Panel builders and machine makers need a small three-pole contactor that switches a 4 kW, 400 V motor or a heater from a 230 V control circuit. It sits in crowded cabinets in a row of 45 mm devices, and is replaced whole when worn. Supply wires arrive from above and load wires leave below.

An electrician must see from the front whether it has closed. One auxiliary contact, closed at rest, serves interlocks, so it must open before the main poles close. The front takes our existing add-on contact block and plug-in coil suppressor, whose drawings fix the openings in the face.

We are a switchgear maker with machining, die casting, plating, press work, moulding, winding, welding, electronics and automatic assembly. Outside suppliers cover fasteners, ceramics, sintered parts, magnets, rubber and springs.

| Item | Target or limit |
|---|---|
| Volume | 1,000,000 a year |
| Factory cost | 5 euros at most |
| Width | 45.5 mm at most, set by the row |
| Height and depth | 65 mm at most each |
| Mass | 200 g at most |
| Rail | 35 x 7.5 mm hat rail, IEC 60715; on and off by hand with 40 N at most |
| Panel | Four M4 screws on 35 x 50 mm |
| Main poles | 9 A motor duty at 400 V, 50 Hz |
| Impulse withstand | 8 kV |
| Coil supply | 230 V, 50 Hz; closes hot at 85% of voltage |
| Coil demand | 40 VA closing, 6 VA held, at most |
| Wires | One or two a terminal, up to 4 mm², solid or stranded; ordinary screwdriver |
| Touch protection | IP20 |
| Cabinet air | Up to 55 °C, damp |

## Design

Motor duty sets the contacts. The duty tests make ten times and break eight times the rated current, so each pole must close on 90 A and open 72 A. The coil has the opposite problem: at 85% it gets 195 V, and since pull follows voltage squared, only 72% of the pull is left. With cabinet air at 55 °C, I allow the winding to reach 105 °C when I size that pull.

**Which way it moves**

The usual stack puts the contacts in front and the magnet behind, moving front to back. Terminals and arc chambers take 22 mm. The open magnet is 38 mm long over both yokes, its cushion takes 1.6 mm, and the floor and rail foot take 5 mm. That makes 67 mm against a limit of 65.

So I turn the stroke across the width. The magnet then lies behind the chambers, with 42 mm between the side walls, and the device is 57 mm deep. One carrier slides sideways and holds all four moving bridges. A post on it shows through the cover, so the flag cannot disagree with the carrier.

The row fixes the width, and five bays must share it: three main poles, the auxiliary and the coil. At a pitch of 8.7 mm they take 43.5 mm. This pitch costs me something at the terminals.

**Breaking the current**

A single moving finger per pole needs a flexible conductor and the whole gap in one place. For 4 mm of gap plus 1 mm of wear allowance, the stroke would be 5 mm. The magnet, already 41.7 mm long with its coupling boss and cushion, would grow by 2 mm and no longer fit in 42. A bridge that breaks at both ends gives two gaps of 2 mm in series for a 3 mm stroke.

The last 1 mm of stroke compresses the contact springs. A main spring of 0.3 mm wire has a rate of about 1.05 N/mm and is squeezed 2.2 mm when closed, so it gives 2.3 N a bridge. The auxiliary bridge faces the other way. The carrier picks it up after 1 mm, and the main tips land after 2 mm.

The cost aim decides the metals. A bridge waist of 4 x 0.8 mm carries 9 A at 2.8 A/mm². In brass, its 18 mm between tips is about 0.35 milliohm and loses 0.03 W, so copper would buy little. Silver-nickel goes only where the arc burns, as squares of 3.2 mm welded on. Tape along the full 22 mm of a bridge would take over three times as much.

**A magnet that closes on weak voltage**

A rectified coil would be quiet, but it adds a rectifier to every unit. The cost aim rules that out, so the coil runs on AC, with two laminated E-shaped halves. Copper rings on the outer poles keep some pull through each current zero. The centre leg is ground 0.15 mm short, so the magnet lets go.

The centre leg is 10 x 11 mm. With 7,000 turns, the peak flux density is 230 / (4.44 x 50 x 7,000 x 0.00011) = 1.35 T, a little more in the iron itself. The wire is 0.085 mm, or 0.1 mm over enamel, and fills 83% of a winding space of 17.6 x 4.8 mm. The iron weighs about 78 g. I add up the whole device to about 177 g, and a 16 mm stack would add 35 g of iron alone, which breaks the 200 g limit.

The return spring is compressed 4.7 mm at rest and gives about 2.5 N. The auxiliary spring pushes against it with 1.1 N, so some 1.4 N holds the armature back. The armature drives the carrier through a tang in its eye with 0.2 mm of play, which lets the pole faces seat flat.

**Terminals, fingers and the rail**

Bought M3 screws with captive saddles suit an ordinary screwdriver. Each brass terminal has a drawn collar, which gives 2.3 mm of thread in 1.5 mm strip. Tubes on the cover stop an opened saddle at 3.5 mm, while the screw is still in its thread. Guards on the cover and a sill behind the terminals narrow the wire openings against a finger.

On the rail, moulded hooks hang over the upper edge and solid lips catch the lower one. A bowed stainless strip lifts the lips into place. The user hangs the contactor, presses down about 1.7 mm, swings the bottom in and lets go.

**Making a million**

Base, housing and arc shield are moulded in flame-retardant PA6 with 30% glass, for stiffness near heat and arcs. The cover is unfilled PA6, because its tabs must flex. Carrier and bobbin are glass-filled PBT, which takes up little water and so keeps its running clearances in damp air. Draft is mostly 0.5 degrees, and thick places such as the flanges are cored.

Contacts and terminals are stamped, tapped and bent from brass strip. Bridges, shading rings and laminations are stamped too, and the pole faces are ground after stacking. The case snaps together without screws or rivets.

The main units go in from the front. The coil, core, return spring and armature form one unit, held against its spring while it is lowered into the base. The carrier with its bridges and springs goes into the housing. It is held at half stroke while the fixed contacts are pressed in, and the arc shield is laid on top. The housing snaps onto the base, and the tang's ramp finds the armature's eye. Then come screws, cover, rail spring and label.

**Where it stands against the brief**

- Volume: to be tested on the line; every piece comes from a tool, a winder or a catalogue.
- Cost: not costed; parts and assembly have to be priced against the 5 euros before release. Brass, small silver tips, the plain AC coil and the snap joints serve it.
- Width: met, 45.1 mm over the label against 45.5 mm.
- Height and depth: met, 58 mm, and 57.8 mm with the flag, against 65 mm each.
- Mass: to be tested; estimated at 177 g.
- Rail: the foot fits; the force is to be tested, estimated at 25 N.
- Panel screws: met, 4.5 mm holes on 35 x 50 mm.
- 9 A motor duty: to be tested, for making 90 A, breaking 72 A, heating and contact wear.
- Impulse: 8 kV asks for 8 mm of air, and I have 6.4 mm between main poles. Missed on distance; only a type test could clear it, and the contactor can't be released before it passes one. If it fails, the partitions and the carrier must together lengthen that path to 8 mm, and how they find room beside the moving bridges has to be worked out.
- Closing hot at 85%: to be tested; I estimate 183 V with springs and gap at their upper limits, against 195 V.
- Coil demand: to be tested; estimated at 32 VA closing and 4.6 VA held.
- Wires: missed for stranded 4 mm². The lane beside the screw is 2.35 mm. A solid 4 mm² wire is 2.26 mm thick, but one of seven strands is 2.56 mm. Stranded 2.5 mm² fits. Two wires go one on each side of the screw, and every pole has a supply terminal above and a load terminal below. Lanes for the thicker wire would widen each bay by 0.42 mm, or 2.1 mm over all five, and the row leaves 0.4 mm: will the buyer accept 2.5 mm² as the limit for stranded wire?
- IP20: to be tested with the standard finger.
- Air at 55 °C and damp: to be tested.
- Auxiliary opens first: met, by 1 mm of carrier travel.
- Visible state: to be tested, for reading in a cabinet. The carrier's own flag shifts 3 mm in its window, which alone would not say which end is closed. So an O and an I, 2 mm high, are sunk into the cover above the flag's open and closed positions.
- Accessories: the openings are there; their grip is to be tested.

Some other weak spots remain. A straight push will not mount it, because the lower lips have only a short chamfer. The rail spring works hard at its stop, at an estimated 950 MPa. Full-hard 301 yields from about 965 MPa, so I must specify a harder temper or thin the strip before release. The narrow unshaded parts of the poles run near 1.75 T by estimate; if the held magnet hums, they must be widened. A short circuit needs a 25 A fuse upstream.

design.py (build123d, millimetres) builds the pieces and their assembly, and ends with product, the parts list, where each made piece names the folder of its shop programs. Its other words: bodies: what moves as one, the first standing still; joins: how the copies of a body hold; joints: a tree, each at 0 in the pose drawn; after: joints that move first; stops: copies that meet at the end of a range; followers: pushed along until they touch; springs: their two ends; order: each copy with the way it comes from, and how far; show: about six seconds of the product at work; stands: false if it is held, hung or bolted down; mounted: what a wall, door or bench holds; pushed: stays until it is moved on; in_place: wound, tied or threaded where it sits; yearly: how many are made in a year; spec: the ratings, loads, sizes and flows of such a product; aside: pushed off its place meanwhile; tools: tool points with their payload; harnesses: wires and cables with their ends, holds and runs, cut to length. Part 1 of 2:

FILE: design.py
"""Three-pole mini contactor, 9 A, with one NC auxiliary pole and a 230 V AC coil.

x runs from the front to the rail, y across the poles, z up. The large pieces are drawn about mid height.
The carrier slides toward +y to close the main poles.
"""
from math import radians, tan

from build123d import *


WIDTH, HEIGHT, DEPTH = 45, 58, 57
SIDE, TOP = WIDTH / 2, HEIGHT / 2
DRAFT, WALL, CORNER, EDGE_R, PLAY = 0.5, 1.2, 0.6, 0.3, 0.2
RUNNING, END_ROOM = 0.3, 0.5  # the carrier's play in its guides and beyond its stroke
PITCH = 8.7
MAIN_Y, AUX_Y, COIL_Y = (2 * PITCH, PITCH, 0), -PITCH, -2 * PITCH
POLE_Y = (*MAIN_Y, AUX_Y)
BAY_Y = (*POLE_Y, COIL_Y)
FIN_Y = tuple(y - PITCH / 2 for y in POLE_Y)
SCREW_Z, COIL_SCREW_Z = 16.8, 17.6
SCREWS = [*((y, SCREW_Z) for y in POLE_Y), (COIL_Y, COIL_SCREW_Z)]

# Cover
COVER_T, COVER_Z, SEAM = 1, 23.4, 0.15
TUBE_D, TUBE_BORE, TUBE_X, SKIRT_X = 7.5, 6.2, 6, 7.2
TAB_X, TAB_Z, TAB_T, TAB_R, NOTCH_X, NOTCH_Z = 11, 8.4, 0.7, 1.1, 8.5, 3.7
CATCH_X, CATCH_Z, CATCH = (9, 10.5), (4.7, 7.2), 0.6
CATCH_LEAN = tan(radians(12))  # catches and barbs wedge their joints tight and lock by friction
WINDOW_Y, WINDOW_Z = (-12.7, -3), 3
MARKER_Y, MARKER_Z = (2.5, 20.7), 3.9
MARK, MARK_LINE, MARK_DEPTH, MARK_Z = 2, 0.4, 0.25, 4.85  # between the flag's window and a hook window
HOOK_WINDOWS = [(2 * PITCH, 8.1, 3.7, 2.8), (0, 7.6, 4.2, 2.5), (AUX_Y, 8.1, 3.7, 2.8),
                (PITCH, -8.1, 3, 3.5), (1.5, -7.6, 3.7, 2.5), (AUX_Y, -8.1, 3, 3.5)]  # y, z, width, height
PROBE_Y, PROBE_Z, SLIT_Y, SLIT_Z = (-20.5, -18.5), (10.2, 12.6), (-21.7, -17.5), (4.5, 5.8)

# Housing
FIN_Z, FIN_SLOPE_X, FIN_X, FIN_END_Z, FIN_NOSE, BAY_W = 26, 20.7, 23, 24.6, 0.8, 7.85
STEP_Z, JOINT_X, HOUSING_X = 22.5, 27, 30.9
SPUR_W, SPUR_Z, SPUR_GROOVE, SPUR_LEAN = 3, 23, 1.3, 0.2
PANEL_AT, PANEL = (4.5, 11.2), (5, 3.1)
SCALLOP_X, SCALLOP = (1.2, 4.5), 0.4
SHELF_X, FLOOR_X, LEDGE_Z, ROOM_Y = 12.5, 22.15, 20.3, 21.15
CHAMBER_W, CHAMBER_Z, COIL_FLOOR_Z, SILL_T = 6.2, 11.7, 13.5, 1
AUX_SHIFT, COIL_WALL = 2, 2  # the auxiliary contacts stand off from the third pole, into the coil's bay
AUX_WALL_Y = AUX_Y - CHAMBER_W / 2 - AUX_SHIFT
CHAMBERS = [*((y - CHAMBER_W / 2, y + CHAMBER_W / 2) for y in MAIN_Y), (AUX_WALL_Y, AUX_Y + CHAMBER_W / 2)]
COIL_CHAMBER = (COIL_Y - CHAMBER_W / 2, AUX_WALL_Y - COIL_WALL)
PARTITION_Y = (*FIN_Y[:3], AUX_WALL_Y - COIL_WALL / 2)
VENT_X, VENT_Z, VENTS = 18, 13.3, [(y - 1.9, y - 0.3) for y in MAIN_Y]
BARB_X, BARB_W, BARB, LATCH_Y = (16, 18.6), 2.6, 0.9, (2 * PITCH, AUX_Y)

# Base
BASE_X, BASE_Z, FLANGE_X, RELIEF_X, PAD_Y = 31.2, 22.1, 49.7, 56.5, 12.5
FIX_Y, FIX_Z, FIX_D, SMALL_D = 17.5, 25, 4.5, 3  # M4 panel screws on 35 x 50
SCOOP_R, SCOOP_X, SCOOP_RAMP, FLANGE_LEAN = 4.4, 33.5, 25, 0.4
CROSS_X, CROSS_Z, CROSS_D, CROSS_MOUTH = 55, (20.9, -19.6), 1.6, 2.4
RAIL_X, RAIL_Z, RAIL_SLOT = 53.5, 17.6, 1.2  # foot for the 35 x 7.5 hat rail of IEC 60715
HOOK_X, HOOK_Y, HOOK_Z, SLOT_Z, SLOT_R, LIP_Z, LIP_Y, KEEL_W = 55.2, 18.5, 16.3, 18.5, 0.9, 16.5, 16, 2.6
INNER_X, INNER_Y, INNER_Z, CEILING_Z, CORING = 51.8, 21, 20.5, 21.1, (7.4, 5.2)
TONGUE_X, TONGUE_W, TONGUE_T = SHELF_X + SILL_T + PLAY, 5.4, 1
RIB_X, GUIDE_Y, GUIDE_W = 32, (-13.3, -0.5), 1.4

# Contacts and terminals
STROKE, GAP = 3, 2
WIPE = STROKE - GAP
STRIP_T, BEND_R, PLATE_W, PLATE_OUT, PLATE_IN = 1.5, 1.2, 7, 3.4, 3.8
TOOTH, BLADE_TOOTH, SNUG = 0.25, 0.35, 0.02  # heights of the barbs on pressed-in strips; interference of a locating fit
THREAD, COLLAR_D, COLLAR_H = 3, 4.5, 0.8  # M3 screw clamps to IEC 60999; the thread is formed in a drawn collar
SCREW_L, NECK_D, NECK_L, HEAD_D, HEAD_H, DRIVE_SLOT = 8, 2.65, 1.3, 5.6, 2.4, 1
RECESS_D, RECESS_W, RECESS_CORE, RECESS_DEPTH, RECESS_ANGLE = 3.8, 0.7, 1.8, 1.9, 26.5  # cross recess H2 to ISO 4757
CLAMP_W, CLAMP_CROWN, CLAMP_T, CLAMP_DROP, CLAMP_HOLE, CLAMP_RIB, CLAMP_RIB_Z = 7.4, 4.8, 1, 0.5, 2.8, 0.25, 2.3
PLATE_X = SHELF_X - STRIP_T
CLAMP_X = PLATE_X - CLAMP_DROP - CLAMP_T
BLADE_Z, CONTACT_X, TIP_Z, TIP_W, TIP_T, TIP_CROWN, TIP_RIB = (6.8, 11.6), 17.5, 9, 3.2, 0.5, 0.1, 0.1
BRIDGE_L, BRIDGE_W, WAIST, BRIDGE_T, PEG_D, PEG_H, PIP_H = 22, 5, 4, 0.8, 2.4, 0.4, 0.6
BRIDGE_RUN = 2  # narrow length of a bridge's window; its spring is solid before the bridge can leave it
BLADE_FACE = CHAMBER_W / 2 - STRIP_T  # from the middle of its pole
BRIDGE_SHUT = BLADE_FACE - 2 * TIP_T
SPRING_D, SPRING_WIRE, AUX_WIRE, SPRING_COILS, SPRING_FREE, SPRING_L = 3.3, 0.3, 0.25, 2.5, 4.4, 3.2
# Each pole: the middle of its contacts, the way that its bridge faces, the bridge's face and its spring's length at rest
POLES = [*((y, 1, y + BRIDGE_SHUT - GAP, SPRING_L) for y in MAIN_Y), (AUX_Y - AUX_SHIFT, -1, AUX_Y - AUX_SHIFT - BRIDGE_SHUT, SPRING_L - WIPE)]
LEG_Z, LEG_W, LEG_OFF, SPIKE_W, TAG_X, TAG_Y, PIN_W, PIN_L = 11.1, 3, -1.5, 1.6, (27.3, 29.7), -8, 1.3, 3.5

# Carrier
FLAG_X, FLAG_Y, POST_Y, POST_Z = -0.8, (-10.4, -8.4), (-12, -6.5), 2.5
STEM_X, STEM_Y = (3, 6), PARTITION_Y[2] - WALL / 2 - STROKE - END_ROOM
BAR_X, BAR_Z, ARM_Y, TANG_Y, TANG_Z, TANG_LEAD = (14, 22), 5, (-20, -14.4), (-19.4, -16.4), 2, (8, 2.1)
TANG_CHAMFER = 0.8  # also in the armature's eye, where it leaves iron for the flux from the centre leg
BAR_END = 2 * PITCH + CHAMBER_W / 2

# Magnet
STACK, LEG, YOKE, CORE_Z, WINDOW = 11, 10, 5, 18.2, 7
PULL = STROKE + PLAY  # the armature's stroke takes up the play of the tang
CORE_BACK, POLE_FACE, ARMATURE_BACK, BOSS_BACK, AIR_GAP = 19.5, 4.5, -18.7, -20.6, 0.15
RING_T, RING_WEB, RING_SLOT, SHADED, RING_STAKE, RING_STAKE_L = 1.2, 1.2, 2.1, 3.6, 0.4, 6
RING_HOLE = (SHADED + PLAY, STACK + 2 * PLAY)
BOBBIN_Y, CHEEK_T, CHEEK_X, CHEEK_Z, BORE_PLAY = (-5.5, CORE_BACK - YOKE), 1.2, 12, 11.7, 0.75
BARREL, BARREL_R, BUILD, WRAP_T, LEAD_W, LEAD_DEPTH = (STACK + 2.6, LEG + 2.6), 1, 4.8, 0.15, 1.2, 0.35
MAGNET_X, LEAD_X, LEAD_Z = INNER_X - CHEEK_X, BASE_X - WALL - LEAD_W / 2, (BARREL[1] + LEAD_W) / 2 + 0.1
STACK_X = (MAGNET_X - STACK / 2, MAGNET_X + STACK / 2)
TOWER_W, TOWER_Z, WING_ROOT, WING_Z, CAP_Z, DIMPLE_X = 7.2, (COIL_FLOOR_Z + RUNNING, 21), (4, 11.5), 9.5, 22.9, 28.9
RETURN_D, RETURN_WIRE, RETURN_COILS, RETURN_FREE = 17.2, 0.8, 1.75, 12.9
RETURN_L = BOBBIN_Y[0] - ARMATURE_BACK - YOKE
CUSHION, CUSHION_T, CUSHION_R = 8, 1.6, 1

# Rail spring
LEAF_T, LEAF_X, LEAF_R, LEAF_ANGLE, LEAF_FREE, LEAF_Z, LEAF_FLAT = 0.5, (50.7, 56.7), 2.5, 14, 1, 16.8, 1.5
LEAF_SHOULDER, LEAF_END, REST_Y, RAIL_STOP_Z, NEST_Z = HOOK_Y - 0.6, HOOK_Y + 0.5, 14, 18.9, 14.8
LEAF_RISE, REST_Z = CEILING_Z - LEAF_Z - LEAF_T, LEAF_Z + (REST_Y - LEAF_FLAT) * tan(radians(LEAF_ANGLE))

# Rating label
LABEL, LABEL_T, LABEL_R, LABEL_X = 39, 0.1, 1.5, 31


def about(middle, size):
    return middle - size / 2, middle + size / 2


def opened(size, depth):
    """The mouth of a drafted pocket that has this size at its floor."""
    return size + 2 * depth * tan(radians(DRAFT))


def widened(limits, depth):
    return about(sum(limits) / 2, opened(limits[1] - limits[0], depth))


def boss(x, y, z, draft=DRAFT, radius=0, mode=Mode.ADD):
    """Extrudes the rectangle y by z from x[0] to x[1], narrowing by the draft."""
    with BuildSketch(Plane((x[0], sum(y) / 2, sum(z) / 2), x_dir=(0, 1, 0), z_dir=(x[1] - x[0], 0, 0))) as outline:
        Rectangle(abs(y[1] - y[0]), abs(z[1] - z[0]))
        if radius:
            fillet(outline.vertices(), radius)
    extrude(outline.sketch, abs(x[1] - x[0]), taper=draft, mode=mode)


def pocket(x, y, z, draft=DRAFT, radius=0):
    boss(x, y, z, draft, radius, Mode.SUBTRACT)


def profile(*corners):
    """A face through corners (u, v), rounded where one is given as (u, v, radius)."""
    with BuildSketch() as outline:
        Polygon(*[c[:2] for c in corners], align=None)
        for u, v, radius in (c for c in corners if len(c) == 3):
            fillet(outline.vertices().sort_by_distance((u, v, 0))[0], radius)
    return outline.sketch


def make_base():
    with BuildPart() as base:
        # Upper half of the box and its flange
        with BuildSketch(Plane.XZ):
            add(profile((BASE_X, 0), (RAIL_X, 0), (RAIL_X, CEILING_Z), (DEPTH, CEILING_Z), (DEPTH, TOP),
                        (FLANGE_X + FLANGE_LEAN, TOP), (FLANGE_X, BASE_Z), (BASE_X, BASE_Z)))
        extrude(amount=SIDE, both=True)
        fillet(base.edges().group_by(Axis.Z)[-1].sort_by(Axis.X)[:3], 0.9)
        pocket((BASE_X, INNER_X), (-INNER_Y, INNER_Y), (-INNER_Z, INNER_Z))
        # Scoops for the heads of the panel screws, with the wall carried round them
        for y in (-FIX_Y, FIX_Y):
            boss((INNER_X, BASE_X), about(y, 8), (FIX_Z - SCOOP_R - WALL, CEILING_Z))
        with BuildPart(mode=Mode.SUBTRACT):
            with BuildSketch(Plane.YZ.offset(SCOOP_X)):
                with Locations((-FIX_Y, FIX_Z), (FIX_Y, FIX_Z)):
                    Circle(SCOOP_R)
            extrude(amount=FLANGE_X - SCOOP_X)
            split(bisect_by=Plane((SCOOP_X, 0, BASE_Z)).rotated((0, SCOOP_RAMP, 0)))
        # The flange is relieved and cored from behind
        pocket((DEPTH, RELIEF_X), (-PAD_Y, PAD_Y), (0, TOP), 0)
        pocket((RELIEF_X, INNER_X), about(0, 2 * (PAD_Y - 0.3)), about(FIX_Z, CORING[1]), radius=CORNER)
        for y in (-FIX_Y, FIX_Y):
            pocket((DEPTH, INNER_X + 0.5), about(y, CORING[0]), about(FIX_Z, CORING[1]), radius=CORNER)
        # Lip over the housing, and the two latch tongues
        boss((BASE_X, JOINT_X), (FIN_Y[-1], SIDE), (INNER_Z, BASE_Z), 0)
        shoulders = base.edges().filter_by(Axis.X).group_by(Axis.Z).group(BASE_Z).sort_by(Axis.Y)
        fillet([shoulders.first, shoulders.last], EDGE_R)
        for y in LATCH_Y:
            with BuildSketch(Plane.XZ.offset(-y)):
                add(profile((JOINT_X, INNER_Z), (JOINT_X, INNER_Z + TONGUE_T), (TONGUE_X, INNER_Z + TONGUE_T), (TONGUE_X, INNER_Z + 0.1)))
            extrude(amount=TONGUE_W / 2, both=True)
            pocket((BARB_X[0], BARB_X[1] + PLAY), about(y, BARB_W + PLAY), (LEDGE_Z, BASE_Z), 0)
        # Floor ribs locate the bobbin; a ramp on one pushes the magnet onto its cushion, which the rim leads in
        boss((INNER_X, INNER_X - 2.8), (-INNER_Y, INNER_Y), (CHEEK_Z + 0.1, CHEEK_Z + 1.1))
        seat = BOBBIN_Y[0] + 0.05
        extrude(profile((INNER_X, seat), (INNER_X - 1.4, seat), (INNER_X - 2.7, seat - 0.8), (INNER_X - 2.7, seat - 1.6), (INNER_X, seat - 1.6)),
                CHEEK_Z + 0.5, dir=(0, 0, 1))
        extrude(profile((BASE_X, INNER_Y + 0.5), (BASE_X, INNER_Y - 0.1), (BASE_X + 2.5, INNER_Y - 0.1)),
                CUSHION / 2 + 1, dir=(0, 0, 1), mode=Mode.SUBTRACT)
        # The armature falls back onto a rib, and its outer leg slides on two stepped ones; all have lead-ins
        lean = (INNER_X - STACK_X[1]) * tan(radians(DRAFT))
        boss((INNER_X, RIB_X), (-INNER_Y - 0.5, ARMATURE_BACK + lean), about(CHEEK_Z + 0.6, 1.6))
        extrude(profile((RIB_X, ARMATURE_BACK - 1.5), (STACK_X[0] + 1, ARMATURE_BACK), (RIB_X, ARMATURE_BACK)), CORE_Z, dir=(0, 0, 1), mode=Mode.SUBTRACT)
        for y in GUIDE_Y:
            boss((INNER_X, RIB_X), about(y, GUIDE_W), (CORE_Z - 2.5, CEILING_Z))
        with BuildSketch(Plane.XZ):
            way_x, way_z = STACK_X[1] + RUNNING / 2, CORE_Z + RUNNING / 2
            add(profile((RIB_X, CORE_Z - 3), (way_x, CORE_Z - 3), (way_x, way_z), (STACK_X[0], way_z + 0.1), (RIB_X, way_z + 1)))
        extrude(amount=-ARMATURE_BACK, both=True, mode=Mode.SUBTRACT)
        mirror(about=Plane.XY)
        # Rail foot: hooks above, lips and a keel below
        for side in (-1, 1):
            boss((RAIL_X, DEPTH), (side * HOOK_Y, side * SIDE), (HOOK_Z, CEILING_Z), 0)
            with BuildSketch(Plane.XZ.offset(side * LIP_Y)):
                add(profile((RAIL_X, -CEILING_Z), (DEPTH, -CEILING_Z), (DEPTH, -LIP_Z - 1.3), (DEPTH - 1.3, -LIP_Z),
                            (HOOK_X, -LIP_Z), (RAIL_X + RAIL_SLOT, -RAIL_Z), (RAIL_X, -RAIL_Z)))
            extrude(amount=side * (SIDE - LIP_Y))
        boss((INNER_X, RELIEF_X), about(0, KEEL_W), (-TOP + 1, -RAIL_Z))
        # Nest of the rail spring; two rests preload it and end the push onto the rail
        nest_x = LEAF_X[0] - PLAY
        boss((INNER_X, nest_x - WALL), about(0, 2 * (REST_Y + WALL)), (CHEEK_Z + 0.5, INNER_Z), 0)
        boss((INNER_X, nest_x - WALL), (-INNER_Y, INNER_Y), (REST_Z - WALL, INNER_Z), 0)
        pocket((RAIL_X, nest_x), (-REST_Y, REST_Y), (NEST_Z, CEILING_Z), 0)
        pocket((RAIL_X, nest_x), (-HOOK_Y, HOOK_Y), (REST_Z, CEILING_Z), 0)
        for side in (-1, 1):
            boss((RAIL_X, RAIL_X + RAIL_SLOT), (side * REST_Y, side * HOOK_Y), (RAIL_STOP_Z, REST_Z), 0)
        slot_x = RAIL_X + RAIL_SLOT - SLOT_R
        with BuildSketch(*[Plane.XZ.offset(side * (SIDE + HOOK_Y) / 2) for side in (-1, 1)]):
            add(profile((slot_x - SLOT_R, SLOT_Z), (RAIL_X, HOOK_Z - 0.5), (HOOK_X, HOOK_Z - 0.5), (HOOK_X, HOOK_Z), (slot_x + SLOT_R, SLOT_Z)))
            with Locations((slot_x, SLOT_Z)):
                Circle(SLOT_R)
        extrude(amount=(SIDE - HOOK_Y) / 2, both=True, mode=Mode.SUBTRACT)
        # Fixing holes, and countersunk cross holes for coupling pins
        with BuildSketch(Plane.YZ.offset(FLANGE_X)):
            with GridLocations(2 * FIX_Y, 2 * FIX_Z, 2, 2):
                Circle(FIX_D / 2)
            with Locations((0, FIX_Z), *GridLocations(2 * PITCH, 2 * FIX_Z, 2, 2).local_locations):
                Circle(SMALL_D / 2)
        extrude(amount=RAIL_X - FLANGE_X, mode=Mode.SUBTRACT)
        with Locations(*[Plane((CROSS_X, side * SIDE, z), z_dir=(0, side, 0)) for side in (-1, 1) for z in CROSS_Z]):
            CounterSinkHole(CROSS_D / 2, CROSS_MOUTH / 2, SIDE - HOOK_Y, 60)
    return base.part


def tab_outline(grow=0):
    """The cover's notched side tab; grown, its seat in the housing."""
    x, z, notch_x, notch_z = TAB_X + grow, TAB_Z + grow, NOTCH_X + grow, NOTCH_Z - 2 * grow
    return profile((0, -z), (x, -z, TAB_R + grow), (x, -notch_z), (notch_x, -notch_z + grow),
                   (notch_x, notch_z - grow), (x, notch_z), (x, z, TAB_R + grow), (0, z))


def catch_outline(side, lean, grow=0):
    """The ramped catch inside a tab; grown, its notch in the housing, which stays blind to keep the live contacts shut in."""
    (heel, toe), root, crest = CATCH_X, side * (SIDE - TAB_T), side * (SIDE - TAB_T - CATCH)
    return profile((heel, root), (toe + grow, root), (heel + 0.4 + grow, crest), (heel + CATCH * lean, crest))


def make_housing():
    def wire_bays(ys, floor_z, to_x):
        with BuildSketch(Plane.YZ) as bays:
            with Locations(*[(y, (FIN_Z + floor_z) / 2) for y in ys]):
                Trapezoid(BAY_W, FIN_Z - floor_z, 90 - DRAFT, rotation=180)
        extrude(bays.sketch, to_x, dir=(1, 0, 0), mode=Mode.SUBTRACT)

    with BuildPart() as housing:
        # Upper half: side outline, then the bays that leave six fins
        with BuildSketch(Plane.XZ):
            add(profile((COVER_T, 0), (HOUSING_X, 0), (HOUSING_X, STEP_Z, 0.5), (FIN_X, STEP_Z), (FIN_X, FIN_END_Z),
                        (FIN_SLOPE_X, FIN_Z), (0, FIN_Z, FIN_NOSE), (0, COVER_Z + SEAM), (COVER_T, COVER_Z + SEAM)))
        extrude(amount=SIDE, both=True)
        wire_bays(POLE_Y, CHAMBER_Z, SHELF_X)
        wire_bays([COIL_Y], COIL_FLOOR_Z, SHELF_X)
        wire_bays(POLE_Y, LEDGE_Z, JOINT_X)
        wire_bays([COIL_Y], STEP_Z, JOINT_X)
        pocket((HOUSING_X, JOINT_X), (COIL_Y, SIDE), (LEDGE_Z, FIN_Z), 0)
        fillet(housing.edges().filter_by(Axis.X).group_by(Axis.Z)[-1], EDGE_R)
        # A sill behind the terminals and the cover's guards leave a window for wires, not fingers (IP20, IEC 60529)
        boss((SHELF_X, SHELF_X + SILL_T), (-SIDE, SIDE), (LEDGE_Z, SPUR_Z), 0)
        # Grooved spurs with slanted ends behind the fins
        for a, b in [(SIDE - SPUR_W / 2, SIDE), *(about(y, SPUR_W) for y in FIN_Y[:3]), (FIN_Y[3], FIN_Y[3] + SPUR_W / 2)]:
            with BuildSketch(Plane.XZ.offset(-b)):
                add(profile((FIN_X - SPUR_LEAN, LEDGE_Z), (JOINT_X, LEDGE_Z), (JOINT_X, BASE_Z), (JOINT_X - SPUR_LEAN, SPUR_Z), (FIN_X, SPUR_Z)))
            extrude(amount=b - a)
        for y in FIN_Y:
            pocket((FIN_X, JOINT_X), about(y, SPUR_GROOVE), (BASE_Z, SPUR_Z), 0)
        # Arc chambers, the shaft that the coil's legs stand in, and the carrier's guide
        deep = FLOOR_X - COVER_T
        for y in [*CHAMBERS, COIL_CHAMBER]:
            pocket((COVER_T, FLOOR_X), widened(y, deep), widened((-CHAMBER_Z, CHAMBER_Z), deep))
        pocket((COVER_T, SHELF_X), widened(COIL_CHAMBER, deep), (0, COIL_SCREW_Z))
        pocket((COVER_T, FLOOR_X), (COIL_Y, -COIL_Y), about(0, opened(2 * BAR_Z + RUNNING, deep)))
        # Each blade's barbs bite between a rib and the chamber's end wall, and its end stands in a slot
        for y, way, _, _ in POLES:
            face = y + way * BLADE_FACE
            boss((FLOOR_X, PLATE_X), (face, y + way * PLATE_W / 2), (BAR_Z + RUNNING / 2, BLADE_Z[0] - 0.1))
            boss((FLOOR_X, CONTACT_X + BRIDGE_W / 2 + END_ROOM), (face - way * 0.1, face - way * WALL), (BLADE_Z[0] + 1, CHAMBER_Z + PLAY))
        # A rib and the coil's leg make the socket for a suppressor's sprung blade
        boss((FLOOR_X, PLATE_X), (-ROOM_Y, PROBE_Y[1]), (PROBE_Z[0] - WALL, PROBE_Z[0]))
        # From behind: room for the coil, ways for the carrier's arm and the bobbin's towers, screw wells
        pocket((HOUSING_X, JOINT_X), (-ROOM_Y, ROOM_Y), (-FIN_Z, FIN_Z))
        pocket((HOUSING_X, FLOOR_X + WALL), (-ROOM_Y, ROOM_Y), (-CHAMBER_Z, CHAMBER_Z))
        pocket((FLOOR_X + WALL, FLOOR_X), (-BAR_END, ARM_Y[1] + STROKE + END_ROOM), about(0, 2 * (POST_Z + PLAY)), 0)
        pocket((HOUSING_X, SHELF_X), (-ROOM_Y, 2 * COIL_Y + ROOM_Y), (COIL_FLOOR_Z, STEP_Z - 1.1))
        pocket((HOUSING_X, SHELF_X), about(COIL_Y + LEG_OFF, opened(LEG_W + PLAY, HOUSING_X - SHELF_X)), (LEG_Z - 2 * PLAY, COIL_SCREW_Z))
        pocket((HOUSING_X, FIN_X), (-ROOM_Y, FIN_Y[-1] - 0.3), (TOWER_Z[1], FIN_Z))
        for y in POLE_Y:
            pocket((JOINT_X, SHELF_X + 1.5), about(y, PITCH - WALL - PLAY), (CHAMBER_Z + WALL, LEDGE_Z - 1), radius=CORNER)
        # The main chambers vent rearward through the screw wells
        for y in VENTS:
            pocket((SHELF_X, VENT_X), y, (TIP_Z, VENT_Z))
        # A snug hole locates each contact by its collar; the barbs hold it
        with Locations(*[Plane((SHELF_X, y, SCREW_Z), z_dir=(-1, 0, 0)) for y in POLE_Y]):
            Hole((COLLAR_D - SNUG) / 2, 2)
        # A rib shuts the bobbin in; barbs take the base's tongues
        boss((FLOOR_X + WALL, MAGNET_X - CHEEK_X - PLAY), (BOBBIN_Y[1] - CHEEK_T, SIDE - 0.5), about(BARREL[1] / 2, WALL))
        with BuildSketch(*[Plane.XZ.offset(-y) for y in LATCH_Y]):
            add(profile((BARB_X[0], LEDGE_Z), (BARB_X[1], LEDGE_Z), (BARB_X[0] + 0.7, LEDGE_Z + BARB),
                        (BARB_X[0] + BARB * CATCH_LEAN, LEDGE_Z + BARB)))
        extrude(amount=BARB_W / 2, both=True)
        # Side faces: seat and catch for the cover's tab, a shallow panel, and a scallop inside the outer fin
        with BuildSketch(Plane.XZ.offset(SIDE), Plane.XZ.offset(-SIDE)):
            add(tab_outline(SEAM))
        extrude(amount=TAB_T, both=True, mode=Mode.SUBTRACT)
        with BuildSketch(Plane.XZ.offset(SIDE), Plane.XZ.offset(-SIDE)):
            with Locations(PANEL_AT):
                RectangleRounded(*PANEL, 0.5)
        extrude(amount=SEAM, both=True, mode=Mode.SUBTRACT)
        for side in (-1, 1):
            with BuildSketch(Plane.XY.offset(CATCH_Z[0] - PLAY)):
                add(catch_outline(side, 0, PLAY))
            extrude(amount=CATCH_Z[1] - CATCH_Z[0] + 2 * PLAY, dir=(0, 0, 1), mode=Mode.SUBTRACT)
        with BuildSketch(Plane((sum(SCALLOP_X) / 2, 0, FIN_Z))):
            with Locations((0, COIL_Y - 2), (0, 2 - COIL_Y)):
                RectangleRounded(SCALLOP_X[1] - SCALLOP_X[0], BAY_W + 2 * SCALLOP - 4, 1)
        extrude(amount=COVER_Z - FIN_Z, mode=Mode.SUBTRACT)
        mirror(about=Plane.XY)
    return housing.part


def make_cover():
    with BuildPart() as cover:
        # Upper half: plate, finger guards and the tubes that stop an opened clamp while its screw is still in the thread
        boss((0, COVER_T), (-SIDE, SIDE), (0, COVER_Z), 0)
        for y in BAY_Y:
            boss((COVER_T, SKIRT_X), about(y, TUBE_D), (COVER_Z - 0.8, COVER_Z))
        with BuildSketch(Plane.YZ.offset(COVER_T)):
            with Locations(*SCREWS):
                Circle(TUBE_D / 2)
        extrude(amount=TUBE_X - COVER_T, taper=DRAFT)
        with BuildSketch(Plane.YZ):
            with Locations(*SCREWS):
                Circle(TUBE_BORE / 2)
        extrude(amount=TUBE_X + 1, taper=DRAFT, mode=Mode.SUBTRACT)
        # Openings for a plug-in coil suppressor, in line with the coil's legs
        pocket((0, COVER_T), PROBE_Y, PROBE_Z, 0)
        pocket((0, COVER_T), SLIT_Y, SLIT_Z, 0)
        mirror(about=Plane.XY)
        # Side tabs; a catch inside each prong
        for side in (-1, 1):
            with BuildSketch(Plane.XZ.offset(side * (SIDE - TAB_T))):
                add(tab_outline())
            extrude(amount=side * TAB_T)
            with BuildSketch(Plane.XY.offset(CATCH_Z[0]), Plane.XY.offset(-CATCH_Z[1])):
                add(catch_outline(side, CATCH_LEAN))
            extrude(amount=CATCH_Z[1] - CATCH_Z[0], dir=(0, 0, 1))
        # Flag window, marker field and the hook windows for an add-on block
        pocket((0, COVER_T), WINDOW_Y, (-WINDOW_Z, WINDOW_Z), 0)
        pocket((0, 0.25), MARKER_Y, (-MARKER_Z, MARKER_Z), 0)
        for y, z, wide, high in HOOK_WINDOWS:
            pocket((0, COVER_T), about(y, wide), about(z, high), 0)
        # An O and an I are sunk in above the flag's open and closed positions
        open_y = sum(FLAG_Y) / 2
        with BuildSketch(Plane.YZ):
            with Locations((open_y, MARK_Z)):
                Circle(MARK / 2)
                Circle(MARK / 2 - MARK_LINE, mode=Mode.SUBTRACT)
            with Locations((open_y + STROKE, MARK_Z)):
                Rectangle(MARK_LINE, MARK)
        extrude(amount=MARK_DEPTH, mode=Mode.SUBTRACT)
    return cover.part


def make_arc_shield():
    plate, rib = (PLATE_X - WALL, PLATE_X), (PLATE_X, BAR_X[0] - RUNNING / 2)
    with BuildPart() as shield:
        # A tray over each chamber; its end walls stop the wires, and the cover holds them down on the terminals
        boss(plate, about(0, 2 * BAR_END - PLAY), (0, BAR_Z), 0)
        for (a, b), (y, z) in zip([*CHAMBERS, COIL_CHAMBER], SCREWS):
            end, end_z = (y - (CHAMBER_W - PLAY) / 2, b - PLAY / 2), z - PLATE_OUT - END_ROOM
            boss(plate, (a + PLAY / 2, end[1]), (0, CHAMBER_Z - PLAY / 2), 0)
            boss(plate, end, (0, end_z), 0)
            boss((plate[0], COVER_T), end, (end_z - 1, end_z))
        pocket(plate, PROBE_Y, PROBE_Z, 0)
        mirror(about=Plane.XY)
        # Ribs close the notches of all four partitions and guide the carrier
        for y in PARTITION_Y:
            boss(rib, about(y, WALL), (-BAR_Z, BAR_Z))
        for y in ((PARTITION_Y[0], BAR_END - 1), (1 - BAR_END, PARTITION_Y[3])):
            boss(rib, y, about(0, WALL))
        # The flag's post runs in a well whose foot the carrier's bar keeps shut
        boss(rib, (PARTITION_Y[3], PARTITION_Y[2]), about(0, 2 * (WINDOW_Z + WALL)))
        pocket((plate[0], rib[1]), (PARTITION_Y[3] + WALL / 2, PARTITION_Y[2] - WALL / 2), (-WINDOW_Z, WINDOW_Z))
    return shield.part


def make_carrier():
    end_y, arm_x = BAR_END - STROKE - END_ROOM, STACK_X[0] - END_ROOM
    stops = [(way, face + way * (SPRING_L - length)) for _, way, face, length in POLES]

    def window(wide, y):
        with BuildSketch() as outline:
            with Locations((CONTACT_X, sum(y) / 2)):
                Rectangle(wide, abs(y[1] - y[0]))
        extrude(outline.sketch, BAR_Z, taper=-DRAFT, mode=Mode.SUBTRACT)

    with BuildPart() as carrier:
        # Bar, flag post, and the arm that reaches back to the armature
        with BuildSketch():
            with Locations((sum(BAR_X) / 2, (ARM_Y[0] + end_y) / 2)):
                Rectangle(BAR_X[1] - BAR_X[0], end_y - ARM_Y[0])
        extrude(amount=BAR_Z, taper=DRAFT)
        with BuildSketch():
            add(profile((BAR_X[0] + 0.5, STEM_Y), (STEM_X[1], STEM_Y), (STEM_X[0], POST_Y[1]), (COVER_T, POST_Y[1]), (FLAG_X, FLAG_Y[1], 1),
                        (FLAG_X, FLAG_Y[0], 1), (COVER_T, POST_Y[0]), (BAR_X[0] + 0.5, POST_Y[0])))
        extrude(amount=POST_Z)
        boss((CONTACT_X, arm_x), ARM_Y, (0, POST_Z), 0)
        # The tang's ramp finds the armature's eye wherever the loose carrier stands, and draws it back
        with BuildSketch():
            add(profile((arm_x, TANG_Y[0]), (STACK_X[1], TANG_Y[0]), (STACK_X[1], TANG_Y[1] - TANG_LEAD[1]),
                        (STACK_X[1] - TANG_LEAD[0], TANG_Y[1]), (arm_x, TANG_Y[1])))
        extrude(amount=TANG_Z)
        rim = carrier.edges().group_by(Axis.Z).group(TANG_Z).sort_by(Axis.X)[-4:]
        chamfer(rim.sort_by(Axis.Y)[1:], TANG_CHAMFER)
        # Post, arm and bar are cored from both sides
        with BuildSketch(Plane.XY.offset(WALL / 2)):
            for x, y in [((COVER_T, BAR_X[0] + 0.5), (POST_Y[0], STEM_Y)), ((BAR_X[0], arm_x), ARM_Y),
                         *((BAR_X, (stop, stop + PITCH - BRIDGE_T - SPRING_L)) for _, stop in stops[1:3])]:
                with Locations((sum(x) / 2, sum(y) / 2)):
                    RectangleRounded(x[1] - x[0] - 2 * WALL, y[1] - y[0] - 2 * WALL, 0.5)
        extrude(amount=BAR_Z, taper=-DRAFT, mode=Mode.SUBTRACT)
        # Each bridge enters by the wide place in its window and runs by its waist; a pip seats its spring
        for way, stop in stops:
            entry = stop - way * BRIDGE_RUN
            window(WAIST + PLAY, (stop, stop - way * (BRIDGE_T + SPRING_L)))
            window(BRIDGE_W + PLAY, (entry, entry - way * (BRIDGE_T + PLAY)))
        mirror(about=Plane.XY)
        with BuildSketch(*[Plane((CONTACT_X, stop - way * (BRIDGE_T + SPRING_L - PIP_H), 0), z_dir=(0, -way, 0)) for way, stop in stops]):
            Circle(PEG_D / 2)
        extrude(amount=2 * PIP_H)
    return carrier.part


def make_bobbin():
    wing_x, tower_y, root_y = BASE_X - WALL, about(COIL_Y, TOWER_W), BOBBIN_Y[0] + CHEEK_T / 2
    with BuildPart() as bobbin:
        # Upper wing with its hollow terminal tower and the cap that shows outside
        with BuildSketch(Plane.YZ.offset(wing_x)):
            add(profile((root_y, WING_ROOT[0]), (root_y, WING_ROOT[1]), (BOBBIN_Y[0], WING_ROOT[1]), (tower_y[1], LEDGE_Z - 1),
                        (tower_y[1], TOWER_Z[1]), (tower_y[0], TOWER_Z[1]), (tower_y[0], WING_Z),
                        (BOBBIN_Y[0] + WING_ROOT[0] - WING_Z, WING_Z), (BOBBIN_Y[0], WING_ROOT[0])))
        extrude(amount=WALL)
        boss((wing_x, SHELF_X), tower_y, TOWER_Z)
        boss((HOUSING_X, FIN_X + PLAY), about(COIL_Y, TOWER_W + 0.1), (TOWER_Z[1] - 0.5, CAP_Z))
        fillet(bobbin.edges().filter_by(Axis.Y).sort_by(Axis.Z)[-1], 0.5)
        with Locations(Plane((DIMPLE_X, tower_y[0] - 0.1, CAP_Z + 1), z_dir=(0, 1, 0))):
            Cone(1.25, 0.9, 5, align=(Align.CENTER, Align.CENTER, Align.MIN), mode=Mode.SUBTRACT)
        pocket((BASE_X, SHELF_X + 1.5), about(COIL_Y, TOWER_W - 2), (TOWER_Z[0] + 1, TOWER_Z[1] - 0.9))
        pocket((BASE_X, FIN_X + WALL), about(COIL_Y, TOWER_W - 2), (COIL_SCREW_Z, CAP_Z - WALL))
        with Locations(Plane((SHELF_X, COIL_Y, COIL_SCREW_Z), z_dir=(-1, 0, 0))):
            Hole((COLLAR_D + SEAM) / 2, 2)
        pocket((wing_x, BASE_X), about(COIL_Y + LEG_OFF, SPIKE_W + PLAY), about(LEG_Z + STRIP_T / 2, STRIP_T + 0.1), 0)
        mirror(about=Plane.XY)
        # Cheeks and barrel; the bore locates the core and clears the armature
        for y in (BOBBIN_Y[0] + CHEEK_T / 2, BOBBIN_Y[1] - CHEEK_T / 2):
            for side in (-1, 1):
                boss((MAGNET_X, MAGNET_X + side * CHEEK_X), about(y, CHEEK_T), (-CHEEK_Z, CHEEK_Z))
        mouth, length = Plane((MAGNET_X, BOBBIN_Y[0], 0), x_dir=(1, 0, 0), z_dir=(0, 1, 0)), BOBBIN_Y[1] - BOBBIN_Y[0]
        with BuildSketch(mouth.offset(CHEEK_T / 2)):
            RectangleRounded(*BARREL, BARREL_R)
        extrude(amount=length - CHEEK_T)
        with BuildSketch(mouth):
            Rectangle(STACK + BORE_PLAY, LEG + BORE_PLAY)
        extrude(amount=length, taper=DRAFT, mode=Mode.SUBTRACT)
        # Each lead passes a slot in the cheek; a groove takes the start down to the barrel, clear of the layers
        inside = BOBBIN_Y[0] + CHEEK_T
        for z in (-LEAD_Z, LEAD_Z):
            pocket((MAGNET_X - CHEEK_X, wing_x), (BOBBIN_Y[0], inside), about(z, LEAD_W), 0)
            pocket((wing_x, MAGNET_X), about(inside, opened(2 * LEAD_DEPTH, MAGNET_X - wing_x)), about(z, LEAD_W))
    return bobbin.part


def coil_layer(inner, outer):
    """What lies on the barrel between two heights of build, from cheek to cheek."""
    with BuildPart() as layer:
        with BuildSketch():
            for build, mode in ((outer, Mode.ADD), (inner, Mode.SUBTRACT)):
                RectangleRounded(BARREL[0] + 2 * build, BARREL[1] + 2 * build, BARREL_R + build, mode=mode)
        extrude(amount=BOBBIN_Y[1] - BOBBIN_Y[0] - 2 * CHEEK_T)
    return layer.part


def make_winding():
    return coil_layer(0, BUILD)


def make_coil_wrap():
    return coil_layer(BUILD, BUILD + WRAP_T)


def e_outline(height):
    """An E lamination with its back on x = 0 and its legs toward +x."""
    with BuildSketch() as outline:
        Rectangle(height, 2 * CORE_Z, align=(Align.MIN, Align.CENTER))
        fillet(outline.vertices().group_by(Axis.X)[0], 1.5)
        with Locations((YOKE, (LEG + WINDOW) / 2), (YOKE, -(LEG + WINDOW) / 2)):
            Rectangle(height, WINDOW, align=(Align.MIN, Align.CENTER), mode=Mode.SUBTRACT)
    return outline.sketch


def make_core(stock=0):
    height = CORE_BACK - POLE_FACE
    with BuildPart() as core:
        with BuildSketch():
            add(e_outline(height + stock))
            # The short centre leg keeps the magnet from sticking; the outer legs are slotted and notched for the rings
            with Locations((height + stock - AIR_GAP, 0)):
                Rectangle(1, LEG, align=(Align.MIN, Align.CENTER), mode=Mode.SUBTRACT)
            slot = RING_WEB + PLAY
            for side in (-1, 1):
                with Locations((height - RING_SLOT, side * (CORE_Z - SHADED - slot / 2))):
                    Rectangle(2 * RING_SLOT, slot, align=(Align.MIN, Align.CENTER), mode=Mode.SUBTRACT)
                with Locations((height - RING_SLOT, side * CORE_Z)):
                    Rectangle(RING_T, 2 * RING_STAKE - PLAY, align=(Align.MIN, Align.CENTER), mode=Mode.SUBTRACT)
        extrude(amount=STACK / 2, both=True)
    return core.part


def make_armature(stock=0):
    with BuildPart() as armature:
        with BuildSketch():
            add(e_outline(POLE_FACE - PULL - ARMATURE_BACK + stock))
            # An eye in the yoke takes the carrier's tang loosely, so that the poles can seat flat
            back = BOSS_BACK - ARMATURE_BACK
            add(profile((0, -LEG / 2 + back), (0, LEG / 2 - back), (back, LEG / 2, 1), (back, -LEG / 2, 1)))
            with BuildSketch(mode=Mode.SUBTRACT) as eye:
                with Locations(((sum(TANG_Y) - PLAY) / 2 - ARMATURE_BACK, 0)):
                    Rectangle(TANG_Y[1] - TANG_Y[0] + PLAY, 2 * (TANG_Z + PLAY))
                chamfer(eye.vertices().group_by(Axis.X)[-1], TANG_CHAMFER)
        extrude(amount=STACK / 2, both=True)
    return armature.part


def make_shading_ring(staked=True):
    with BuildPart() as ring:
        with BuildSketch():
            RectangleRounded(*(size + 2 * RING_WEB for size in RING_HOLE), RING_WEB)
            Rectangle(*RING_HOLE, mode=Mode.SUBTRACT)
            # The outer bar is driven into the core's notch
            if staked:
                with Locations(((RING_HOLE[0] - RING_STAKE) / 2, 0)):
                    Rectangle(RING_STAKE, RING_STAKE_L)
                    with Locations((RING_WEB, 0)):
                        Rectangle(RING_STAKE, RING_STAKE_L, mode=Mode.SUBTRACT)
        extrude(amount=RING_T)
    return ring.part


def tapped_collar():
    """The drawn M3 collar behind a terminal plate."""
    Cylinder(COLLAR_D / 2, STRIP_T + COLLAR_H, align=(Align.CENTER, Align.CENTER, Align.MIN))
    Hole(THREAD / 2, STRIP_T + COLLAR_H)


def bend_section():
    """A quarter ring about the origin, from -v round to +u."""
    with BuildSketch() as section:
        Circle(BEND_R + STRIP_T)
        Circle(BEND_R, mode=Mode.SUBTRACT)
        Rectangle(5, 5, align=(Align.MIN, Align.MAX), mode=Mode.INTERSECT)
    return section.sketch


BEND_OUT = BEND_R + STRIP_T
CONTACT_BEND, BLADE = CHAMBER_W / 2 - BEND_OUT, (BLADE_Z[0] - SCREW_Z, BLADE_Z[1] - SCREW_Z)
COIL_BEND = COIL_SCREW_Z - LEG_Z - BEND_OUT


def contact_plate(shift):
    """Terminal plate and neck of a fixed contact about its screw, as far as the bend; the neck bears on the chamber's wall."""
    half, neck, bend = PLATE_W / 2, CHAMBER_W / 2, CONTACT_BEND + shift
    relief = bend - 0.4
    return ((half, PLATE_OUT, 0.5), (-half, PLATE_OUT, 0.5), (-half, -PLATE_IN), (-neck, BLADE[1] + 0.3), (-neck, BLADE[1] - 1.5 + shift / 2, 1),
            (shift - 1, BLADE[0], 0.5), (bend, BLADE[0]), (bend, BLADE[1]), (relief, BLADE[1], 0.3),
            (relief, -PLATE_IN, 0.4), (half, -PLATE_IN, 0.5))


def contact_blade():
    """The blade from the end of the bend, with a barb on each edge."""
    length, (a, b) = FLOOR_X - PLAY - PLATE_X - BEND_OUT, BLADE
    heel, toe = length - 3, length - 1.5
    return ((0, a), (heel, a), (heel, a - BLADE_TOOTH), (toe, a), (length, a, 0.5),
            (length, b, 0.5), (toe, b), (heel, b + BLADE_TOOTH), (heel, b), (0, b))


def make_fixed_contact_right(shift=0):
    with BuildPart() as contact:
        extrude(profile(*contact_plate(shift)), STRIP_T)
        tapped_collar()
        with BuildSketch(Plane((CONTACT_BEND + shift, BLADE[1], BEND_OUT), x_dir=(1, 0, 0), z_dir=(0, -1, 0))):
            add(bend_section())
        extrude(amount=BLADE[1] - BLADE[0])
        with BuildSketch(Plane((CHAMBER_W / 2 + shift, 0, BEND_OUT), x_dir=(0, 0, 1), z_dir=(-1, 0, 0))):
            add(profile(*contact_blade()))
        extrude(amount=STRIP_T)
    return contact.part


def make_fixed_contact_left():
    return mirror(make_fixed_contact_right(), Plane.YZ)


def make_auxiliary_contact_right():
    return make_fixed_contact_right(AUX_SHIFT)


def make_auxiliary_contact_left():
    return mirror(make_auxiliary_contact_right(), Plane.YZ)


def coil_plate():
    """Terminal plate of the coil about its screw, as far as the bend."""
    half, (a, b), edge = PLATE_W / 2, about(LEG_OFF, LEG_W), COIL_BEND - 0.4
    return ((-PLATE_OUT, half, 0.5), (-PLATE_OUT, -half, 0.5), (edge, -half, 0.3), (edge, a), (COIL_BEND, a),
            (COIL_BEND, b), (edge, b), (edge, half, 0.5))


def coil_leg():
    """The leg from the end of the bend, with a pin that the lead is wrapped on and a barbed spike for the bobbin's wing."""
    (a, b), (c, d), tip = about(LEG_OFF, LEG_W), about(LEG_OFF, SPIKE_W), TAG_Y - COIL_Y
    end, heel, near, far = (x - PLATE_X - BEND_OUT for x in (BASE_X, BASE_X - 0.7, *TAG_X))
    return ((0, a), (far, a), (far, c), (heel, c), (heel, c - TOOTH), (end, c), (end, d), (heel, d + TOOTH), (heel, d), (far, d),
            (far, tip - PIN_L - 1), (near + PIN_W, tip - PIN_L), (near + PIN_W, tip, 0.5), (near, tip, 0.5), (near, b, 0.4), (0, b))


def make_coil_terminal_upper():
    with BuildPart() as terminal:
        extrude(profile(*coil_plate()), STRIP_T)
        tapped_collar()
        with BuildSketch(Plane((COIL_BEND, LEG_OFF, BEND_OUT), x_dir=(1, 0, 0), z_dir=(0, -1, 0))):
            add(bend_section())
        extrude(amount=LEG_W / 2, both=True)
        with BuildSketch(Plane((COIL_BEND + BEND_OUT, 0, BEND_OUT), x_dir=(0, 0, 1), z_dir=(-1, 0, 0))):
            add(profile(*coil_leg()))
        extrude(amount=STRIP_T)
    return terminal.part


def make_coil_terminal_lower():
    return mirror(make_coil_terminal_upper(), Plane.YZ)


def bridge_outline():
    """Two heads and a waist; the shoulders straddle the carrier."""
    shoulder = BAR_Z + PLAY / 2
    quarter = [(WAIST / 2, shoulder), (BRIDGE_W / 2, shoulder), (BRIDGE_W / 2, BRIDGE_L / 2, 1.5)]
    half = quarter + [(-u, *rest) for u, *rest in reversed(quarter)]
    return half + [(-u, -v, *radius) for u, v, *radius in half]


def make_bridge():
    with BuildPart() as bridge:
        extrude(profile(*bridge_outline()), BRIDGE_T)
        # A half-sheared peg stands in the spring
        with Locations((0, 0, BRIDGE_T + PEG_H / 2)):
            Cylinder(PEG_D / 2, PEG_H)
        Cylinder(PEG_D / 2, 2 * PEG_H, mode=Mode.SUBTRACT)
    return bridge.part


def make_contact_tip():
    """A square of crowned contact tape; two ribs on its back start the weld and melt into the brass."""
    with BuildPart() as tip:
        with BuildSketch(Plane.YZ):
            with BuildLine():
                crown = ThreePointArc((-TIP_W / 2, TIP_T - TIP_CROWN), (0, TIP_T), (TIP_W / 2, TIP_T - TIP_CROWN))
                Polyline(crown @ 0, (-TIP_W / 2, 0), (TIP_W / 2, 0), crown @ 1)
            make_face()
            with GridLocations(TIP_W / 2, 0, 2, 1):
                RegularPolygon(TIP_RIB, 4)
        extrude(amount=TIP_W / 2, both=True)
    return tip.part


def make_clamp_plate():
    """The terminal screw's captive saddle: its wings turn the wires toward the shank, and two ribs bite them."""
    roof = [(-CLAMP_W / 2, CLAMP_DROP), (-CLAMP_CROWN / 2, 0), (CLAMP_CROWN / 2, 0), (CLAMP_W / 2, CLAMP_DROP)]
    with BuildPart() as plate:
        with BuildSketch(Plane.XZ):
            add(profile(*roof, *[(u, v + CLAMP_T) for u, v in reversed(roof)]))
        extrude(amount=PLATE_OUT, both=True)
        with BuildSketch(Plane.YZ):
            with Locations((-CLAMP_RIB_Z, CLAMP_T), (CLAMP_RIB_Z, CLAMP_T)):
                RegularPolygon(CLAMP_RIB, 4)
        extrude(amount=CLAMP_W / 2, both=True)
        Hole(CLAMP_HOLE / 2)
    return plate.part


def make_terminal_screw():
    with BuildPart() as screw:
        # The thread is rolled after the saddle is on the plain neck
        with BuildSketch(Plane.XZ):
            add(profile((0, -SCREW_L), (NECK_D / 2, -SCREW_L), (THREAD / 2, PLAY - SCREW_L), (THREAD / 2, -NECK_L), (NECK_D / 2, -NECK_L),
                        (NECK_D / 2, 0), (HEAD_D / 2, 0, 0.2), (HEAD_D / 2, HEAD_H, 0.8), (0, HEAD_H)))
        revolve(axis=Axis.Z)
        # Slot, and a cross recess with a core and conical wings
        with BuildPart(mode=Mode.SUBTRACT):
            with BuildSketch(Plane.XY.offset(HEAD_H)):
                Rectangle(HEAD_D, RECESS_W)
                Rectangle(RECESS_W, HEAD_D)
                Rectangle(RECESS_CORE, RECESS_CORE, rotation=45)
            extrude(amount=-RECESS_DEPTH)
            with Locations((0, 0, HEAD_H - RECESS_DEPTH / 2)):
                Cone(RECESS_D / 2 - RECESS_DEPTH * tan(radians(RECESS_ANGLE)), RECESS_D / 2, RECESS_DEPTH, mode=Mode.INTERSECT)
        pocket(about(0, HEAD_D), about(0, DRIVE_SLOT), (HEAD_H - DRIVE_SLOT, HEAD_H), 0)
    return screw.part

def make_spring(outer, wire, length):
    with BuildPart() as spring:
        with BuildSketch():
            Circle(outer / 2)
            Circle(outer / 2 - wire, mode=Mode.SUBTRACT)
        extrude(amount=length)
    return spring.part


def leaf_end():
    """One arm of the rail spring in plan, from the cross hole's axis: it tapers to a ramped tooth that springs into that hole."""
    rear, front = CROSS_X - LEAF_X[1], CROSS_X - LEAF_X[0]
    return [(LEAF_FLAT / 2, rear), (LEAF_SHOULDER, -0.5), (LEAF_END, -0.5), (LEAF_END, -0.1), (LEAF_SHOULDER, 1.3), (LEAF_SHOULDER, 1.7),
            (LEAF_FLAT / 2, front)]


def make_rail_spring():
    """A bow that presses on the rail's upper edge and lifts the lower lips behind the rail."""
    run, shift = LEAF_RISE / tan(radians(LEAF_ANGLE)), LEAF_T * tan(radians(LEAF_ANGLE / 2))
    half = [(LEAF_FLAT, 0, LEAF_R + LEAF_T), (LEAF_FLAT + run, LEAF_RISE, LEAF_R), (LEAF_END, LEAF_RISE), (LEAF_END, LEAF_RISE + LEAF_T),
            (LEAF_FLAT + run - shift, LEAF_RISE + LEAF_T, LEAF_R + LEAF_T), (LEAF_FLAT - shift, LEAF_T, LEAF_R)]
    with BuildPart() as leaf:
        with BuildSketch(Plane.XZ):
            add(profile(*half, *[(-u, *rest) for u, *rest in reversed(half)]))
        extrude(amount=LEAF_X[1] - LEAF_X[0], both=True)
        with BuildSketch():
            add(profile(*leaf_end(), *[(-u, v) for u, v in reversed(leaf_end())]))
        extrude(amount=LEAF_RISE + LEAF_T, mode=Mode.INTERSECT)
    return leaf.part


def make_cushion():
    with BuildPart() as cushion:
        with BuildSketch():
            RectangleRounded(CUSHION, CUSHION, CUSHION_R)
        extrude(amount=CUSHION_T)
    return cushion.part


def make_label():
    with BuildPart() as label:
        with BuildSketch():
            RectangleRounded(LABEL, LABEL, LABEL_R)
        extrude(amount=LABEL_T)
    return label.part


def at(x, y, z=0):
    """A point of the product, from mid height."""
    return [x, y, z + TOP]


def facing(x, y, z=0, way=1, x_dir=(1, 0, 0)):
    """A place whose z points across the width."""
    return Plane(at(x, y, z), x_dir=x_dir, z_dir=(0, way, 0)).location


def rearward(x, y, z=0, way=1):
    """A place whose z points to the rail and whose x points across the width."""
    return Plane(at(x, y, z), x_dir=(0, way, 0), z_dir=(1, 0, 0)).location


ROWS = (1, -1)  # upper and lower terminals

if __name__ == "__main__":
    middle = Pos(0, 0, TOP)
    right, left, bridge, tip = make_fixed_contact_right(), make_fixed_contact_left(), make_bridge(), make_contact_tip()
    ring, clamp, screw, main_spring = make_shading_ring(), make_clamp_plate(), make_terminal_screw(), make_spring(SPRING_D, SPRING_WIRE, SPRING_L)
    assembly = Compound(children=[
        middle * make_base(),  # Base-1
        middle * make_housing(),  # Housing-1
        middle * make_cover(),  # Cover-1
        middle * make_arc_shield(),  # Arc shield-1
        middle * make_carrier(),  # Carrier-1
        middle * make_bobbin(),  # Bobbin-1
        facing(MAGNET_X, BOBBIN_Y[0] + CHEEK_T) * make_winding(),  # Winding-1
        facing(MAGNET_X, BOBBIN_Y[0] + CHEEK_T) * make_coil_wrap(),  # Coil wrap-1
        rearward(MAGNET_X, CORE_BACK, way=-1) * make_core(),  # Core-1
        rearward(MAGNET_X, ARMATURE_BACK) * make_armature(),  # Armature-1
        *[facing(MAGNET_X, POLE_FACE + RING_SLOT - RING_T, row * (CORE_Z - SHADED / 2), x_dir=(0, 0, row)) * ring for row in ROWS],  # Shading ring
        facing(MAGNET_X, ARMATURE_BACK + YOKE) * make_spring(RETURN_D, RETURN_WIRE, RETURN_L),  # Return spring-1
        facing(MAGNET_X, CORE_BACK) * make_cushion(),  # Cushion-1
        rearward(PLATE_X, COIL_Y, COIL_SCREW_Z) * Rot(0, 0, -90) * make_coil_terminal_upper(),  # Coil terminal upper-1
        rearward(PLATE_X, COIL_Y, -COIL_SCREW_Z) * Rot(0, 0, -90) * make_coil_terminal_lower(),  # Coil terminal lower-1
        *[rearward(PLATE_X, y, SCREW_Z) * right for y in MAIN_Y],  # Fixed contact right
        *[rearward(PLATE_X, y, -SCREW_Z, -1) * left for y in MAIN_Y],  # Fixed contact left
        rearward(PLATE_X, AUX_Y, -SCREW_Z, -1) * make_auxiliary_contact_right(),  # Auxiliary contact right-1
        rearward(PLATE_X, AUX_Y, SCREW_Z) * make_auxiliary_contact_left(),  # Auxiliary contact left-1
        *[facing(CONTACT_X, y + way * BLADE_FACE, row * way * TIP_Z, -way, (0, 0, 1)) * tip for row in ROWS for y, way, _, _ in POLES],  # Contact tip
        *[facing(CONTACT_X, face, row * way * TIP_Z, way) * tip for row in ROWS for _, way, face, _ in POLES],  # Contact tip
        *[facing(CONTACT_X, face, 0, -way) * bridge for _, way, face, _ in POLES],  # Bridge
        *[facing(CONTACT_X, face - BRIDGE_T, 0, -1) * main_spring for _, _, face, _ in POLES[:3]],  # Contact spring
        facing(CONTACT_X, POLES[3][2] + BRIDGE_T) * make_spring(SPRING_D, AUX_WIRE, SPRING_L - WIPE),  # Auxiliary spring-1
        *[rearward(CLAMP_X, y, row * z) * clamp for row in ROWS for y, z in SCREWS],  # Clamp plate
        *[rearward(CLAMP_X, y, row * z) * Rot(180, 0, 0) * screw for row in ROWS for y, z in SCREWS],  # Terminal screw
        Pos(*at(CROSS_X, 0, LEAF_Z)) * Rot(0, 0, 90) * make_rail_spring(),  # Rail spring-1
        facing(LABEL_X, SIDE) * make_label(),  # Label-1
    ])


def copies(name, count):
    return [f"{name}-{n + 1}" for n in range(count)]


def put(names, way, travel):
    return {"put": names, "from": way, "travel": travel}


def made(folder, material, finish, **more):
    return {"folder": folder, "material": material, "finish": finish, **more}


def m3(male, start, end):
    return [{"male": male, "d": THREAD, "pitch": 0.5, "from": [0, 0, start], "to": [0, 0, end]}]


TAPPED = m3(False, 0, STRIP_T + COLLAR_H)
FRONT, GREY = [-1, 0, 0], "#3a4048 plastic"
NUMBERED = list(enumerate(POLES, 1))
POLE_SPRINGS = [*copies("Contact spring", 3), "Auxiliary spring-1"]
FIXED = [(f"Fixed contact {hand}-{n}" if way > 0 else f"Auxiliary contact {hand}-1", f"Contact tip-{n + skip}", way)
         for hand, skip in (("right", 0), ("left", 4)) for n, (_, way, _, _) in NUMBERED]
BRIDGES = {n: [f"Bridge-{n}", f"Contact tip-{n + 8}", f"Contact tip-{n + 12}"] for n, _ in NUMBERED}
# The fixed contacts are pressed in with the carrier at half stroke, where every bridge is open
HALF_STROKE = {"Carrier-1": [0, STROKE / 2, 0],
               **{copy: [0, STROKE / 2 + length - SPRING_L, 0] for n, (*_, length) in NUMBERED for copy in (*BRIDGES[n], POLE_SPRINGS[n - 1])}}
SCREW_CLAMP = {"bought": "terminal screw M3x8, class 8.8, slot and H2 recess, with captive ribbed saddle", "material": "steel", "finish": "zinc steel"}
COIL_TERMINALS = ["Coil terminal upper-1", "Coil terminal lower-1"]

product = {
    "name": "Three-pole mini contactor",
    "yearly": 1000000,
